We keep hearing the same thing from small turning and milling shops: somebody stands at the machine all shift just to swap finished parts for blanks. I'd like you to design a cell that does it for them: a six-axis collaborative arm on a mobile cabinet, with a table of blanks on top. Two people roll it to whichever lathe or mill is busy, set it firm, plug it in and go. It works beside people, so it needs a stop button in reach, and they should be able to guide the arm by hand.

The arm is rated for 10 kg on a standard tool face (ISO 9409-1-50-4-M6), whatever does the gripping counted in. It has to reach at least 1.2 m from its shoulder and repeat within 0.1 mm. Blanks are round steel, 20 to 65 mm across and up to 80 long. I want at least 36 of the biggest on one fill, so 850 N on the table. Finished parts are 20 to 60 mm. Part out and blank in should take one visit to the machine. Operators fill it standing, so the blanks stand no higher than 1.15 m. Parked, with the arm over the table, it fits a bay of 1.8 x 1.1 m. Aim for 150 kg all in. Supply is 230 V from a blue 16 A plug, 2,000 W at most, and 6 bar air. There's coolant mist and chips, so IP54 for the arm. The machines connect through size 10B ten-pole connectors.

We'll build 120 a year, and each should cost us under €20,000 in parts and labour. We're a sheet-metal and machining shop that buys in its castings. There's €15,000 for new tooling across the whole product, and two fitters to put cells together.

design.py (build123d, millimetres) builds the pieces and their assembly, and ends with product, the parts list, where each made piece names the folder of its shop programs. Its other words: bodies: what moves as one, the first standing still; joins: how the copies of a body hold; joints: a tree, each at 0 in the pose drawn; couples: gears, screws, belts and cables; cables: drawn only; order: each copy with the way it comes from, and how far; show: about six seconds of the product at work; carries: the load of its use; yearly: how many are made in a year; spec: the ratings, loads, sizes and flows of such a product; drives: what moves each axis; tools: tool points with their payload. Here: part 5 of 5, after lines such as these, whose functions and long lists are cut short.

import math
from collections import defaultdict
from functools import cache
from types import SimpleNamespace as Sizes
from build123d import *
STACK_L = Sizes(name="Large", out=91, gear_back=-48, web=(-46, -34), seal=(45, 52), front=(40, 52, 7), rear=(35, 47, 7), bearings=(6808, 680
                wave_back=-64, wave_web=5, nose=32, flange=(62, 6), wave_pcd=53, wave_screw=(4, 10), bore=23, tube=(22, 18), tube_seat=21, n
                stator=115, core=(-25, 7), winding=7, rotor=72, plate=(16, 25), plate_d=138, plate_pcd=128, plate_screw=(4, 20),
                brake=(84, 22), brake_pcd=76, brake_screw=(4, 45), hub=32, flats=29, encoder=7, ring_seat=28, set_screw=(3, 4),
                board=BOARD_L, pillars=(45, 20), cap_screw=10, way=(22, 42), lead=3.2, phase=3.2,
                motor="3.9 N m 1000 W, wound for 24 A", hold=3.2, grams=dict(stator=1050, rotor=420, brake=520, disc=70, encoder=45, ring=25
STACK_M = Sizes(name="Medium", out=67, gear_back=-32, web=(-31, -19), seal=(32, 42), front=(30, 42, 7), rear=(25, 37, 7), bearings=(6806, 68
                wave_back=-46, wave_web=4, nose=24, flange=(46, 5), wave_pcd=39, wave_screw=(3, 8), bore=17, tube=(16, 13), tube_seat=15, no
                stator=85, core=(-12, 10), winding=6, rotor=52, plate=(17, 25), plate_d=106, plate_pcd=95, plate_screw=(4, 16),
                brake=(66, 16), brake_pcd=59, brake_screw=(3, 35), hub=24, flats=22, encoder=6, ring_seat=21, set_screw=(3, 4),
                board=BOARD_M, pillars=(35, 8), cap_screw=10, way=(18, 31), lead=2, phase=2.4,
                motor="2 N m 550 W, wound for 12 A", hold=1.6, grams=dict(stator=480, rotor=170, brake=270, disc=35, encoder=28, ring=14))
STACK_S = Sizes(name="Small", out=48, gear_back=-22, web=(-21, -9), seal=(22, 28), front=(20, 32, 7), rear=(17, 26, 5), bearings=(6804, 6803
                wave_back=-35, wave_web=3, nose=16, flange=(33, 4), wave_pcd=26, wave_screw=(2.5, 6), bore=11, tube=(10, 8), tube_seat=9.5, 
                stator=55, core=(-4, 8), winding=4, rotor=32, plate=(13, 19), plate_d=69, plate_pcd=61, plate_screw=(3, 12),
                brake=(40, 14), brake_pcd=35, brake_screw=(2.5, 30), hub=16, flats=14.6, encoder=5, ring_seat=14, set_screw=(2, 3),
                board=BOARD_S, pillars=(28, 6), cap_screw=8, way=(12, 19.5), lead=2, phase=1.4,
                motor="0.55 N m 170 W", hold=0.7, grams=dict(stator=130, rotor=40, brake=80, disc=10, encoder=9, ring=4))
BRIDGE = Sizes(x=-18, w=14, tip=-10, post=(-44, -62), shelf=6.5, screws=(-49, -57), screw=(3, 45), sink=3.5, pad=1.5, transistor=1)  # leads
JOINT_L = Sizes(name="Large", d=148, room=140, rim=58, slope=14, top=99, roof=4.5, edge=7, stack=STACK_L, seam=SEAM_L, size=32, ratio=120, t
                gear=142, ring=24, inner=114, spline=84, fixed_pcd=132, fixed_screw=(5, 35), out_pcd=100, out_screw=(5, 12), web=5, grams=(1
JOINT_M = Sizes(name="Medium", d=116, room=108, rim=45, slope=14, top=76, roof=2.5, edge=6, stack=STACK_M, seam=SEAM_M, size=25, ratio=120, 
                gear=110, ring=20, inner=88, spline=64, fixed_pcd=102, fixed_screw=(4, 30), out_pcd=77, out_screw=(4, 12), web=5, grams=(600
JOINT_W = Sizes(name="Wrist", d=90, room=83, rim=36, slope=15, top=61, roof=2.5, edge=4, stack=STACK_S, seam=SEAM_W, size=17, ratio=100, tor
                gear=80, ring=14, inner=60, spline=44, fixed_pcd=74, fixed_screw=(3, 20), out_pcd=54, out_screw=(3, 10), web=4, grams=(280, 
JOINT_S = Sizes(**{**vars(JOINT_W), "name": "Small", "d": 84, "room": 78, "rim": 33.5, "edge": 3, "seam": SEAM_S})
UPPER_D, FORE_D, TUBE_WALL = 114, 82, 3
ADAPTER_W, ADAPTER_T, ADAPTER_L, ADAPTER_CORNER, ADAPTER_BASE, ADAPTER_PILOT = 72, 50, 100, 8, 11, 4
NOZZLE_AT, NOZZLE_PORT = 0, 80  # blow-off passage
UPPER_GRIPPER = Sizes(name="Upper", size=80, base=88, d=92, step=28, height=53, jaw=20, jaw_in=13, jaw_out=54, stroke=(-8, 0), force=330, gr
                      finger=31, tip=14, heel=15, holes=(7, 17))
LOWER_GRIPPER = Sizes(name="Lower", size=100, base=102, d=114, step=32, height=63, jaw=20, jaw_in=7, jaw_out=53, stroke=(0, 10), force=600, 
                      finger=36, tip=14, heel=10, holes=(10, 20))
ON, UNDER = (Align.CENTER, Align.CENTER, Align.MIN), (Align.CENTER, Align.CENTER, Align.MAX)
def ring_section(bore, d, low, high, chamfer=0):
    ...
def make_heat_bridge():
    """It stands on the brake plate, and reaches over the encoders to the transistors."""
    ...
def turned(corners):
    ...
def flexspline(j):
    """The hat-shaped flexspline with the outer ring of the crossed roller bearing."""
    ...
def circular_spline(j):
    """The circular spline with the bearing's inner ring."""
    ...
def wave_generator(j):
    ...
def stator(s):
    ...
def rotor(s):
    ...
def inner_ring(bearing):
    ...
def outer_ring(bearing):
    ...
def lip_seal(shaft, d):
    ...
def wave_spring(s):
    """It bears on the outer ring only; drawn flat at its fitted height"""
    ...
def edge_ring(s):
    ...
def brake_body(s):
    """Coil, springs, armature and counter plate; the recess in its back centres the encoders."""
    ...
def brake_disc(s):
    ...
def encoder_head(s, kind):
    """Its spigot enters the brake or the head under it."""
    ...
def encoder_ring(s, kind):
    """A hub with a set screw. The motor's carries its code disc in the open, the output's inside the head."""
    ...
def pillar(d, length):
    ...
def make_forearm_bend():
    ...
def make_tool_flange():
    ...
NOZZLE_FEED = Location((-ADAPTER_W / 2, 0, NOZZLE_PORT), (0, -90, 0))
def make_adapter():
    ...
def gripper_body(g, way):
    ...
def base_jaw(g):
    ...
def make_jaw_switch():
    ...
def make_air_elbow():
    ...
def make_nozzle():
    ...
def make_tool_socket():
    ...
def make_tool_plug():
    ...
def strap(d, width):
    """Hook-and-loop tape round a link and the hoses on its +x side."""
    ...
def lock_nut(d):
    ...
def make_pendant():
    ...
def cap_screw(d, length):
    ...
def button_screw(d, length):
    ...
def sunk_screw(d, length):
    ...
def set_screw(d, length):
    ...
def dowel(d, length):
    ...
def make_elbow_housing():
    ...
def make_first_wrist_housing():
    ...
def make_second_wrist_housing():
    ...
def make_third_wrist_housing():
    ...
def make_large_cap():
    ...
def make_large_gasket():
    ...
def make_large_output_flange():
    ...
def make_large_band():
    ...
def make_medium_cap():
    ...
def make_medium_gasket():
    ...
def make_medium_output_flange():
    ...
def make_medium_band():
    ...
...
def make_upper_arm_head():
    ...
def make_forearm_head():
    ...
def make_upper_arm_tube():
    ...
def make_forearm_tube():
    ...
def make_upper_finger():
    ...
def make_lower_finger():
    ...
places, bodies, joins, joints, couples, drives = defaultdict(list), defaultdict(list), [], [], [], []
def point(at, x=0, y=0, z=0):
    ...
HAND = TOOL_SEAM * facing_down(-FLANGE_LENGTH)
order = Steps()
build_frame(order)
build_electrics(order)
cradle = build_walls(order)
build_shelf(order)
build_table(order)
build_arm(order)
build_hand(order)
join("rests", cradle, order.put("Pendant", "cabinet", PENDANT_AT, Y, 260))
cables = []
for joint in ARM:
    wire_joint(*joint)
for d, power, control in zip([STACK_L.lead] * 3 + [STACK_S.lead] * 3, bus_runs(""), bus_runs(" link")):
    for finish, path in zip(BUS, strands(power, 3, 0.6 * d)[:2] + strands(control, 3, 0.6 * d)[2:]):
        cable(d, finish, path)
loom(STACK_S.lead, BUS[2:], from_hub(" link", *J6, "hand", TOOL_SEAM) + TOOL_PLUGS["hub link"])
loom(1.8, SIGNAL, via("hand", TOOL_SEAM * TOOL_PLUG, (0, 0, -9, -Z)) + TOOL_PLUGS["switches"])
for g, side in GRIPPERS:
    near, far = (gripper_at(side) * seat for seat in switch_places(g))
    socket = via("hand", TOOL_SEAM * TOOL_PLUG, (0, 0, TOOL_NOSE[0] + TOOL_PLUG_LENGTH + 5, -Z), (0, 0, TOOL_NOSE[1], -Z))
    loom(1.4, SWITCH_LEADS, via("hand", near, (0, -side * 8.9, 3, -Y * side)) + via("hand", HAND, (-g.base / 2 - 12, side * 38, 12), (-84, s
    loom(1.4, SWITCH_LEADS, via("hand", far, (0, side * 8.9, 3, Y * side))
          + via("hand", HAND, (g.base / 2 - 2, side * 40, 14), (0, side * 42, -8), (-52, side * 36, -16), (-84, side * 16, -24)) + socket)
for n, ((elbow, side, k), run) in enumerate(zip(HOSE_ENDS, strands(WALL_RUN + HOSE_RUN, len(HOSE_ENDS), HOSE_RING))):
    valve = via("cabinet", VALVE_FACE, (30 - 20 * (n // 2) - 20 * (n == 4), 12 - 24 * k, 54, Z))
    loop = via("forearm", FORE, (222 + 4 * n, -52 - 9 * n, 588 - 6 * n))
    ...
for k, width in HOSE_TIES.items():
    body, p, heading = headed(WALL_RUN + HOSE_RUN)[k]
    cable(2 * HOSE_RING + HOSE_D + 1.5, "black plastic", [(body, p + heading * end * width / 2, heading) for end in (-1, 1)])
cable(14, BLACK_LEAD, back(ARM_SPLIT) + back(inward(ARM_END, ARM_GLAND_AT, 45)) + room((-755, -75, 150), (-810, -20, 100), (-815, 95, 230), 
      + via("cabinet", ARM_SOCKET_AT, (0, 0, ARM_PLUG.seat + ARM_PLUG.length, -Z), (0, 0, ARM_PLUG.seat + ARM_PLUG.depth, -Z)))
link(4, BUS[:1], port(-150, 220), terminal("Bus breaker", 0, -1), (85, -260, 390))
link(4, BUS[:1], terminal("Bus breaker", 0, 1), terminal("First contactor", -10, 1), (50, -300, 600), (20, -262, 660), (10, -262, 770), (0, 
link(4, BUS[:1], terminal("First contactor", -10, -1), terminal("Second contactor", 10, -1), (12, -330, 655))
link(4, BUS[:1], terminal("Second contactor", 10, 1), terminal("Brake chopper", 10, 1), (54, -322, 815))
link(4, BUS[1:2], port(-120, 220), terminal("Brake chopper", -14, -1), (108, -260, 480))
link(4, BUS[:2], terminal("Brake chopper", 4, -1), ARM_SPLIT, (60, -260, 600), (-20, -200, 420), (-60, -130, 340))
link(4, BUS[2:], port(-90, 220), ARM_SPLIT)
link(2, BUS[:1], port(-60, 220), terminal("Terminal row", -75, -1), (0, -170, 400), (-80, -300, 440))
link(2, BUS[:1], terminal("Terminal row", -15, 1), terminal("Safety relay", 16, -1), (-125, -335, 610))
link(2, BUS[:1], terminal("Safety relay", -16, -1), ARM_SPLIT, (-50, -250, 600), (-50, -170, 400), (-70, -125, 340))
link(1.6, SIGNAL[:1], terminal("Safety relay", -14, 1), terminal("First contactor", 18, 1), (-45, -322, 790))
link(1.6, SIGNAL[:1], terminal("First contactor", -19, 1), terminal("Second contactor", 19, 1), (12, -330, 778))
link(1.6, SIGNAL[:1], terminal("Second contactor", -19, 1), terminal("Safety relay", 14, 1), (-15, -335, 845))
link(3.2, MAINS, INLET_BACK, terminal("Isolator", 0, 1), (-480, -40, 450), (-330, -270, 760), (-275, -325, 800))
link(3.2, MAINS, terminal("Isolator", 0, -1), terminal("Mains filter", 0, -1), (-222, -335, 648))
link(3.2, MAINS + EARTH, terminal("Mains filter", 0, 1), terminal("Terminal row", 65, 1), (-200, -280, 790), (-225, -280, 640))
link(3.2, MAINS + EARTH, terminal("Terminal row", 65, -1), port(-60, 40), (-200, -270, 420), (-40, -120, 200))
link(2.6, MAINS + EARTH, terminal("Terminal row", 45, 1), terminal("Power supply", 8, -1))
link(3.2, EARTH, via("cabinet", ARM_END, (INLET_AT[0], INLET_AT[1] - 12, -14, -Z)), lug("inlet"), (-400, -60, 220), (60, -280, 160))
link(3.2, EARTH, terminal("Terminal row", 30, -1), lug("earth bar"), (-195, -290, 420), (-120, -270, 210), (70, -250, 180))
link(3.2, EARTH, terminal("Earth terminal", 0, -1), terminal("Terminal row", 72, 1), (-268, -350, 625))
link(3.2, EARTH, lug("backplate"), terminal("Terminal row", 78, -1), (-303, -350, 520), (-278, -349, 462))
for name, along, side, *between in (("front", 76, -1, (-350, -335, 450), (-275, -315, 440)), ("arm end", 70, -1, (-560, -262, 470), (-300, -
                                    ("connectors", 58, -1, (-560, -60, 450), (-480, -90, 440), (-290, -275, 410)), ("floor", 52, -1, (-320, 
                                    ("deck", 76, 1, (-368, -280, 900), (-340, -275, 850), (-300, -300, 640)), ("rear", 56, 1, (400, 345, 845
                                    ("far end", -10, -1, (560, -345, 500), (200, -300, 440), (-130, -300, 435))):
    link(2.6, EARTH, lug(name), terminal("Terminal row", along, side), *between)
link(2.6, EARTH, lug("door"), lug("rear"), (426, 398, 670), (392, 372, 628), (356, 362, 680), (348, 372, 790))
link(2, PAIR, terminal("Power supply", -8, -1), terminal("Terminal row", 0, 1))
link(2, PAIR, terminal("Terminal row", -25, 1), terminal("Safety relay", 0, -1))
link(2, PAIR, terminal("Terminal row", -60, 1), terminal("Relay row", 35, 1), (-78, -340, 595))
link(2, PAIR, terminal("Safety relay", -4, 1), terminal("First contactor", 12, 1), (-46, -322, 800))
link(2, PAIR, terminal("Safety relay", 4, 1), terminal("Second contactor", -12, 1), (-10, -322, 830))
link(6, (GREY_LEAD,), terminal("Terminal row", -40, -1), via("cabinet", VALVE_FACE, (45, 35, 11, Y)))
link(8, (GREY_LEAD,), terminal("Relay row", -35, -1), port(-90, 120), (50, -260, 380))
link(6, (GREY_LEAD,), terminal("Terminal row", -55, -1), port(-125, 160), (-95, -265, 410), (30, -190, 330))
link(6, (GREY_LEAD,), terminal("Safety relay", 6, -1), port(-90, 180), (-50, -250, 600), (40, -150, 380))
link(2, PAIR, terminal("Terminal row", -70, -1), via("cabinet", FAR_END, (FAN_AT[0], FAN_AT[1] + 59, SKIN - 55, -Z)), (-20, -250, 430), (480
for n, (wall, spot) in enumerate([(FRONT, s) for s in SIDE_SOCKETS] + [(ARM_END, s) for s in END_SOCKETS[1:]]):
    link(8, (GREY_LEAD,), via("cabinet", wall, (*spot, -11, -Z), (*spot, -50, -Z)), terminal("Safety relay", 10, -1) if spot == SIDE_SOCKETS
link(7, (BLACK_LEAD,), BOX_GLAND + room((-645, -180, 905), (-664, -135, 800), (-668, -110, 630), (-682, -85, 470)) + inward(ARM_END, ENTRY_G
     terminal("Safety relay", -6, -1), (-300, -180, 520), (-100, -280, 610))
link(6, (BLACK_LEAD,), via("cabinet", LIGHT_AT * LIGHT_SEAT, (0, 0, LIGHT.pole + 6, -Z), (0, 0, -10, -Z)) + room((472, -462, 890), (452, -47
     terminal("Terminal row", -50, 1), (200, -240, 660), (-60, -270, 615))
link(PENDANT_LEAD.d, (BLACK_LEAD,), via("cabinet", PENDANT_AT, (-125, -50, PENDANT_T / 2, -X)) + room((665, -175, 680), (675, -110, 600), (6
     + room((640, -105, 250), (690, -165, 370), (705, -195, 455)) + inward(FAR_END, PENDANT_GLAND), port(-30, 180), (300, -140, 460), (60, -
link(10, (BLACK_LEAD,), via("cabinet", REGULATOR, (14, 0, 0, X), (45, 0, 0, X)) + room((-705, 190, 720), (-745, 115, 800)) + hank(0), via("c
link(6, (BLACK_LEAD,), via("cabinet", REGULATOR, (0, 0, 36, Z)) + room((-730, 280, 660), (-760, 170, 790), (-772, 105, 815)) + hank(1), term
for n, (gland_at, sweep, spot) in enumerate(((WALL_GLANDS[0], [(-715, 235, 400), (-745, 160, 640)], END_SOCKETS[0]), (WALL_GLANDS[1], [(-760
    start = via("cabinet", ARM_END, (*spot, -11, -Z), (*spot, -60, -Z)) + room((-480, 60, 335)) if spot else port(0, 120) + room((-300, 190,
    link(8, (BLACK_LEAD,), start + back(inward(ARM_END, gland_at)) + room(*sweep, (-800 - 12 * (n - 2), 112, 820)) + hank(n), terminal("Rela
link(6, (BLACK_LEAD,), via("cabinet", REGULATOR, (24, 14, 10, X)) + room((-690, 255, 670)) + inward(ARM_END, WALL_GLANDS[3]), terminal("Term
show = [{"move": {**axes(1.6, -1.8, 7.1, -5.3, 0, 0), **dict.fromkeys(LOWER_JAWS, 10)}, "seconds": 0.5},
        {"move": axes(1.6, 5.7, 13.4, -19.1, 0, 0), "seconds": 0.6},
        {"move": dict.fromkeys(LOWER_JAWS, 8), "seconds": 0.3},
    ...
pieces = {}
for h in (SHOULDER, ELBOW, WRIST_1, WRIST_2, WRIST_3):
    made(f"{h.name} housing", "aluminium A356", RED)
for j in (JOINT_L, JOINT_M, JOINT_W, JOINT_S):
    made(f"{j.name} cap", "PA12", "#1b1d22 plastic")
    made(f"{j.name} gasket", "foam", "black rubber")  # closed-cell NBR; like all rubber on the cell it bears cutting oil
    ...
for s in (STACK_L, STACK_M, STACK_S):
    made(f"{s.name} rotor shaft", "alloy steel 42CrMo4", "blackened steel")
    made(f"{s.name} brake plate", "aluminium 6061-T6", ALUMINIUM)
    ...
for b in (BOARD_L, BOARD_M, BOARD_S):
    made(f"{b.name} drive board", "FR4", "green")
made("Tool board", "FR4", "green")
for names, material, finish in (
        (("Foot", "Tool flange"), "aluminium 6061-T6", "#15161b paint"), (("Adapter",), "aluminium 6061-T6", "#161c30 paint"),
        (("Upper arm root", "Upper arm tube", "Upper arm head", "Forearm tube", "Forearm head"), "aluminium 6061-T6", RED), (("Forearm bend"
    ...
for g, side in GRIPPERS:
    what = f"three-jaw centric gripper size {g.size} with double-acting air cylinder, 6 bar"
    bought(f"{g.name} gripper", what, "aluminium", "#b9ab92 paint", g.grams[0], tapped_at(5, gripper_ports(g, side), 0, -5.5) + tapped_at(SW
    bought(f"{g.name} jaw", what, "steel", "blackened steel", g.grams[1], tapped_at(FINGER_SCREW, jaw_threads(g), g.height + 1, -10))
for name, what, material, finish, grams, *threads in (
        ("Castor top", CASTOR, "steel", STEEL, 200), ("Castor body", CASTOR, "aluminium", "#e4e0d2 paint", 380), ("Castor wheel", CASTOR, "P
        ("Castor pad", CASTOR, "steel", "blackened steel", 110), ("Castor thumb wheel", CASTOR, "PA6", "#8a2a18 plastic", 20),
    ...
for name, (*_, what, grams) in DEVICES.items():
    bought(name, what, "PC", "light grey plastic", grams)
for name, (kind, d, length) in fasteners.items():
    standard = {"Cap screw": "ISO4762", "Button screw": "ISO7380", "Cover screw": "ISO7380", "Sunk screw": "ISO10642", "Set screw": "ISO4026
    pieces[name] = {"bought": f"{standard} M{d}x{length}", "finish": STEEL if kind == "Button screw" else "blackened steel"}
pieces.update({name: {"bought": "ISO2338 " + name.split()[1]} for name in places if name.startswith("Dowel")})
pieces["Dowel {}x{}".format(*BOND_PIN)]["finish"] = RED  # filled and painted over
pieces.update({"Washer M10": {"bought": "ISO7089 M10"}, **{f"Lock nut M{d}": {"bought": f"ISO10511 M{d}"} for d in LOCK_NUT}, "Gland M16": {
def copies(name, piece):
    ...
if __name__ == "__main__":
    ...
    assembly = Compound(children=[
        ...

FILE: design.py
        *copies("Outer ring 6808", outer_ring(STACK_L.front)),  # Outer ring 6808
        *copies("Large rotor shaft", make_large_rotor_shaft()),  # Large rotor shaft
        *copies("Large nose seal", lip_seal(STACK_L.nose, STACK_L.nose_seal)),  # Large nose seal
        *copies("Large wave spring", wave_spring(STACK_L)),  # Large wave spring
        *copies("Large rotor sleeve", make_large_rotor_sleeve()),  # Large rotor sleeve
        *copies("Large rotor", rotor(STACK_L)),  # Large rotor
        *copies("Large stator", stator(STACK_L)),  # Large stator
        *copies("Large brake plate", make_large_brake_plate()),  # Large brake plate
        *copies("Inner ring 6807", inner_ring(STACK_L.rear)),  # Inner ring 6807
        *copies("Outer ring 6807", outer_ring(STACK_L.rear)),  # Outer ring 6807
        *copies("Large flexspline", flexspline(JOINT_L)),  # Large flexspline
        *copies("Large circular spline", circular_spline(JOINT_L)),  # Large circular spline
        *copies("Large wave generator", wave_generator(JOINT_L)),  # Large wave generator
        *copies("Large output flange", make_large_output_flange()),  # Large output flange
        *copies("Large cable tube", make_large_cable_tube()),  # Large cable tube
        *copies("Large edge ring", edge_ring(STACK_L)),  # Large edge ring
        *copies("Large brake", brake_body(STACK_L)),  # Large brake
        *copies("Large brake disc", brake_disc(STACK_L)),  # Large brake disc
        *copies("Large motor encoder ring", encoder_ring(STACK_L, "motor")),  # Large motor encoder ring
        *copies("Large motor encoder", encoder_head(STACK_L, "motor")),  # Large motor encoder
        *copies("Large output encoder ring", encoder_ring(STACK_L, "output")),  # Large output encoder ring
        *copies("Large output encoder", encoder_head(STACK_L, "output")),  # Large output encoder
        *copies("Heat bridge", make_heat_bridge()),  # Heat bridge

        *copies("Thermal pad", Box(BRIDGE.w, BRIDGE.tip - BRIDGE.post[0], BRIDGE.pad, align=ON)),  # Thermal pad
        *copies("Large drive board", make_large_drive_board()),  # Large drive board
        *copies("Large gasket", make_large_gasket()),  # Large gasket
        *copies("Large cap", make_large_cap()),  # Large cap
        *copies("Large band", make_large_band()),  # Large band
        *copies("Upper arm root", make_upper_arm_root()),  # Upper arm root
        *copies("Upper arm tube", make_upper_arm_tube()),  # Upper arm tube
        *copies("Upper arm head", make_upper_arm_head()),  # Upper arm head
        *copies("Elbow housing", make_elbow_housing()),  # Elbow housing
        *copies("Medium lip seal", lip_seal(*STACK_M.seal)),  # Medium lip seal
        *copies("Inner ring 6806", inner_ring(STACK_M.front)),  # Inner ring 6806
        *copies("Outer ring 6806", outer_ring(STACK_M.front)),  # Outer ring 6806
        *copies("Medium rotor shaft", make_medium_rotor_shaft()),  # Medium rotor shaft
        *copies("Medium nose seal", lip_seal(STACK_M.nose, STACK_M.nose_seal)),  # Medium nose seal
        *copies("Medium wave spring", wave_spring(STACK_M)),  # Medium wave spring
        *copies("Medium rotor sleeve", make_medium_rotor_sleeve()),  # Medium rotor sleeve
        *copies("Medium rotor", rotor(STACK_M)),  # Medium rotor
        *copies("Medium stator", stator(STACK_M)),  # Medium stator
        *copies("Medium brake plate", make_medium_brake_plate()),  # Medium brake plate
        *copies("Inner ring 6805", inner_ring(STACK_M.rear)),  # Inner ring 6805
        *copies("Outer ring 6805", outer_ring(STACK_M.rear)),  # Outer ring 6805
        *copies("Medium flexspline", flexspline(JOINT_M)),  # Medium flexspline
        *copies("Medium circular spline", circular_spline(JOINT_M)),  # Medium circular spline
        *copies("Medium wave generator", wave_generator(JOINT_M)),  # Medium wave generator
        *copies("Medium output flange", make_medium_output_flange()),  # Medium output flange
        *copies("Medium cable tube", make_medium_cable_tube()),  # Medium cable tube
        *copies("Medium edge ring", edge_ring(STACK_M)),  # Medium edge ring
        *copies("Medium brake", brake_body(STACK_M)),  # Medium brake
        *copies("Medium brake disc", brake_disc(STACK_M)),  # Medium brake disc
        *copies("Medium motor encoder ring", encoder_ring(STACK_M, "motor")),  # Medium motor encoder ring
        *copies("Medium motor encoder", encoder_head(STACK_M, "motor")),  # Medium motor encoder
        *copies("Medium output encoder ring", encoder_ring(STACK_M, "output")),  # Medium output encoder ring
        *copies("Medium output encoder", encoder_head(STACK_M, "output")),  # Medium output encoder
        *copies("Medium drive board", make_medium_drive_board()),  # Medium drive board
        *copies("Medium gasket", make_medium_gasket()),  # Medium gasket
        *copies("Medium cap", make_medium_cap()),  # Medium cap
        *copies("Medium band", make_medium_band()),  # Medium band
        *copies("Forearm bend", make_forearm_bend()),  # Forearm bend
        *copies("Forearm tube", make_forearm_tube()),  # Forearm tube
        *copies("Forearm head", make_forearm_head()),  # Forearm head
        *copies("First wrist housing", make_first_wrist_housing()),  # First wrist housing
        *copies("Small lip seal", lip_seal(*STACK_S.seal)),  # Small lip seal
        *copies("Inner ring 6804", inner_ring(STACK_S.front)),  # Inner ring 6804
        *copies("Outer ring 6804", outer_ring(STACK_S.front)),  # Outer ring 6804
        *copies("Small rotor shaft", make_small_rotor_shaft()),  # Small rotor shaft
        *copies("Small nose seal", lip_seal(STACK_S.nose, STACK_S.nose_seal)),  # Small nose seal
        *copies("Small wave spring", wave_spring(STACK_S)),  # Small wave spring
        *copies("Small rotor sleeve", make_small_rotor_sleeve()),  # Small rotor sleeve
        *copies("Small rotor", rotor(STACK_S)),  # Small rotor
        *copies("Small stator", stator(STACK_S)),  # Small stator
        *copies("Small brake plate", make_small_brake_plate()),  # Small brake plate
        *copies("Inner ring 6803", inner_ring(STACK_S.rear)),  # Inner ring 6803
        *copies("Outer ring 6803", outer_ring(STACK_S.rear)),  # Outer ring 6803
        *copies("Wrist flexspline", flexspline(JOINT_W)),  # Wrist flexspline
        *copies("Wrist circular spline", circular_spline(JOINT_W)),  # Wrist circular spline
        *copies("Wrist wave generator", wave_generator(JOINT_W)),  # Wrist wave generator
        *copies("Wrist output flange", make_wrist_output_flange()),  # Wrist output flange
        *copies("Small cable tube", make_small_cable_tube()),  # Small cable tube
        *copies("Small edge ring", edge_ring(STACK_S)),  # Small edge ring
        *copies("Small brake", brake_body(STACK_S)),  # Small brake
        *copies("Small brake disc", brake_disc(STACK_S)),  # Small brake disc
        *copies("Small motor encoder ring", encoder_ring(STACK_S, "motor")),  # Small motor encoder ring
        *copies("Small motor encoder", encoder_head(STACK_S, "motor")),  # Small motor encoder
        *copies("Small output encoder ring", encoder_ring(STACK_S, "output")),  # Small output encoder ring
        *copies("Small output encoder", encoder_head(STACK_S, "output")),  # Small output encoder
        *copies("Small drive board", make_small_drive_board()),  # Small drive board
        *copies("Wrist gasket", make_wrist_gasket()),  # Wrist gasket
        *copies("Wrist cap", make_wrist_cap()),  # Wrist cap
        *copies("Wrist band", make_wrist_band()),  # Wrist band
        *copies("Second wrist housing", make_second_wrist_housing()),  # Second wrist housing
        *copies("Small flexspline", flexspline(JOINT_S)),  # Small flexspline
        *copies("Small circular spline", circular_spline(JOINT_S)),  # Small circular spline
        *copies("Small wave generator", wave_generator(JOINT_S)),  # Small wave generator
        *copies("Small output flange", make_small_output_flange()),  # Small output flange
        *copies("Small gasket", make_small_gasket()),  # Small gasket
        *copies("Small cap", make_small_cap()),  # Small cap
        *copies("Third wrist housing", make_third_wrist_housing()),  # Third wrist housing
        *copies("Small band", make_small_band()),  # Small band
        *copies("Tool flange", make_tool_flange()),  # Tool flange
        *copies("Tool socket", make_tool_socket()),  # Tool socket
        *copies("Tool plug", make_tool_plug()),  # Tool plug
        *copies("Tool board", make_tool_board()),  # Tool board
        *copies("Adapter", make_adapter()),  # Adapter
        *copies("Nozzle", make_nozzle()),  # Nozzle
        *copies("Air elbow", make_air_elbow()),  # Air elbow
        *copies("Upper gripper", gripper_body(UPPER_GRIPPER, 1)),  # Upper gripper
        *copies("Upper jaw", base_jaw(UPPER_GRIPPER)),  # Upper jaw
        *copies("Jaw switch", make_jaw_switch()),  # Jaw switch
        *copies("Upper finger", make_upper_finger()),  # Upper finger
        *copies("Lower gripper", gripper_body(LOWER_GRIPPER, -1)),  # Lower gripper
        *copies("Lower jaw", base_jaw(LOWER_GRIPPER)),  # Lower jaw
        *copies("Lower finger", make_lower_finger()),  # Lower finger
        *copies("Upper arm strap", strap(UPPER_D, 25)),  # Upper arm strap
        *copies("Forearm strap", strap(FORE_D, 20)),  # Forearm strap
        *copies("Forearm tie", strap(FORE_D, 8)),  # Forearm tie
        *copies("Pendant", make_pendant()),  # Pendant
        *copies("Button screw M3x12", button_screw(3, 12)),  # Button screw M3x12
        *copies("Button screw M4x10", button_screw(4, 10)),  # Button screw M4x10
        *copies("Button screw M4x12", button_screw(4, 12)),  # Button screw M4x12
        *copies("Button screw M4x6", button_screw(4, 6)),  # Button screw M4x6
        *copies("Button screw M5x10", button_screw(5, 10)),  # Button screw M5x10
        *copies("Button screw M5x12", button_screw(5, 12)),  # Button screw M5x12
        *copies("Button screw M5x20", button_screw(5, 20)),  # Button screw M5x20
        *copies("Button screw M6x12", button_screw(6, 12)),  # Button screw M6x12
        *copies("Button screw M6x16", button_screw(6, 16)),  # Button screw M6x16
        *copies("Button screw M8x20", button_screw(8, 20)),  # Button screw M8x20
        *copies("Cap screw M10x25", cap_screw(10, 25)),  # Cap screw M10x25
        *copies("Cap screw M10x40", cap_screw(10, 40)),  # Cap screw M10x40
        *copies("Cap screw M10x110", cap_screw(10, 110)),  # Cap screw M10x110
        *copies("Cap screw M3x45", cap_screw(3, 45)),  # Cap screw M3x45
        *copies("Cap screw M2.5x30", cap_screw(2.5, 30)),  # Cap screw M2.5x30
        *copies("Cap screw M2.5x6", cap_screw(2.5, 6)),  # Cap screw M2.5x6
        *copies("Cap screw M3x10", cap_screw(3, 10)),  # Cap screw M3x10
        *copies("Cap screw M3x12", cap_screw(3, 12)),  # Cap screw M3x12
        *copies("Cap screw M3x20", cap_screw(3, 20)),  # Cap screw M3x20
        *copies("Cap screw M3x35", cap_screw(3, 35)),  # Cap screw M3x35
        *copies("Cap screw M3x8", cap_screw(3, 8)),  # Cap screw M3x8
        *copies("Cap screw M4x10", cap_screw(4, 10)),  # Cap screw M4x10
        *copies("Cap screw M4x12", cap_screw(4, 12)),  # Cap screw M4x12
        *copies("Cap screw M4x16", cap_screw(4, 16)),  # Cap screw M4x16
        *copies("Cap screw M4x20", cap_screw(4, 20)),  # Cap screw M4x20
        *copies("Cap screw M4x30", cap_screw(4, 30)),  # Cap screw M4x30
        *copies("Cap screw M4x45", cap_screw(4, 45)),  # Cap screw M4x45
        *copies("Cap screw M5x12", cap_screw(5, 12)),  # Cap screw M5x12
        *copies("Cap screw M5x16", cap_screw(5, 16)),  # Cap screw M5x16
        *copies("Cap screw M5x35", cap_screw(5, 35)),  # Cap screw M5x35
        *copies("Cap screw M5x40", cap_screw(5, 40)),  # Cap screw M5x40
        *copies("Cap screw M6x12", cap_screw(6, 12)),  # Cap screw M6x12
        *copies("Cap screw M6x20", cap_screw(6, 20)),  # Cap screw M6x20
        *copies("Cover screw M2.5x8", button_screw(2.5, 8)),  # Cover screw M2.5x8
        *copies("Cover screw M3x10", button_screw(3, 10)),  # Cover screw M3x10
        *copies("Cover screw M5x12", button_screw(5, 12)),  # Cover screw M5x12
        *copies("Dowel 3x10", dowel(3, 10)),  # Dowel 3x10
        *copies("Dowel 4x10", dowel(4, 10)),  # Dowel 4x10
        *copies("Dowel 5x10", dowel(5, 10)),  # Dowel 5x10
        *copies("Dowel 6x12", dowel(6, 12)),  # Dowel 6x12
        *copies("Dowel 8x24", dowel(8, 24)),  # Dowel 8x24
        *copies("Lock nut M10", lock_nut(10)),  # Lock nut M10
        *copies("Lock nut M4", lock_nut(4)),  # Lock nut M4
        *copies("Lock nut M5", lock_nut(5)),  # Lock nut M5
        *copies("Pillar M2.5x28", pillar(2.5, 28)),  # Pillar M2.5x28
        *copies("Pillar M2.5x6", pillar(2.5, 6)),  # Pillar M2.5x6
        *copies("Pillar M3x20", pillar(3, 20)),  # Pillar M3x20
        *copies("Pillar M3x35", pillar(3, 35)),  # Pillar M3x35
        *copies("Pillar M3x45", pillar(3, 45)),  # Pillar M3x45
        *copies("Pillar M3x8", pillar(3, 8)),  # Pillar M3x8
        *copies("Set screw M2x3", set_screw(2, 3)),  # Set screw M2x3
        *copies("Set screw M3x4", set_screw(3, 4)),  # Set screw M3x4
        *copies("Sunk screw M3x8", sunk_screw(3, 8)),  # Sunk screw M3x8
        *copies("Sunk screw M4x10", sunk_screw(4, 10)),  # Sunk screw M4x10
        *copies("Sunk screw M4x12", sunk_screw(4, 12)),  # Sunk screw M4x12
        *copies("Washer M10", turned(ring_section(10.5, 20, 0, 2))),  # Washer M10
    ])

product = {
    "name": "Mobile machine-tending cell",
    "yearly": 120,
    "pieces": pieces,
    "bodies": dict(bodies),
    "joins": joins,
    "joints": joints,
    "couples": couples,
    "drives": drives,
    "tools": [{"on": "Tool flange-1", "at": point(HAND), "payload_kg": 10}],
    "carries": [{"on": ["Table plate-1"], "newtons": 850}],  # 42 steel blanks of 65 x 80
    "cables": cables,
    "order": order,
    "show": show,
    "spec": {"grams": 150000,
             "volts": 230, "watts": 2000,
             "ip": 54,  # the arm's; the cabinet is shut against coolant and chips by its door seal, sealant, glands and filters
             "flows": [{"of": "air", "bar": 6, "in": point(HAND * NOZZLE_FEED, z=-6), "out": point(HAND, NOZZLE_AT, 0, ADAPTER_L + 8), "bore": 1.5}]},
}
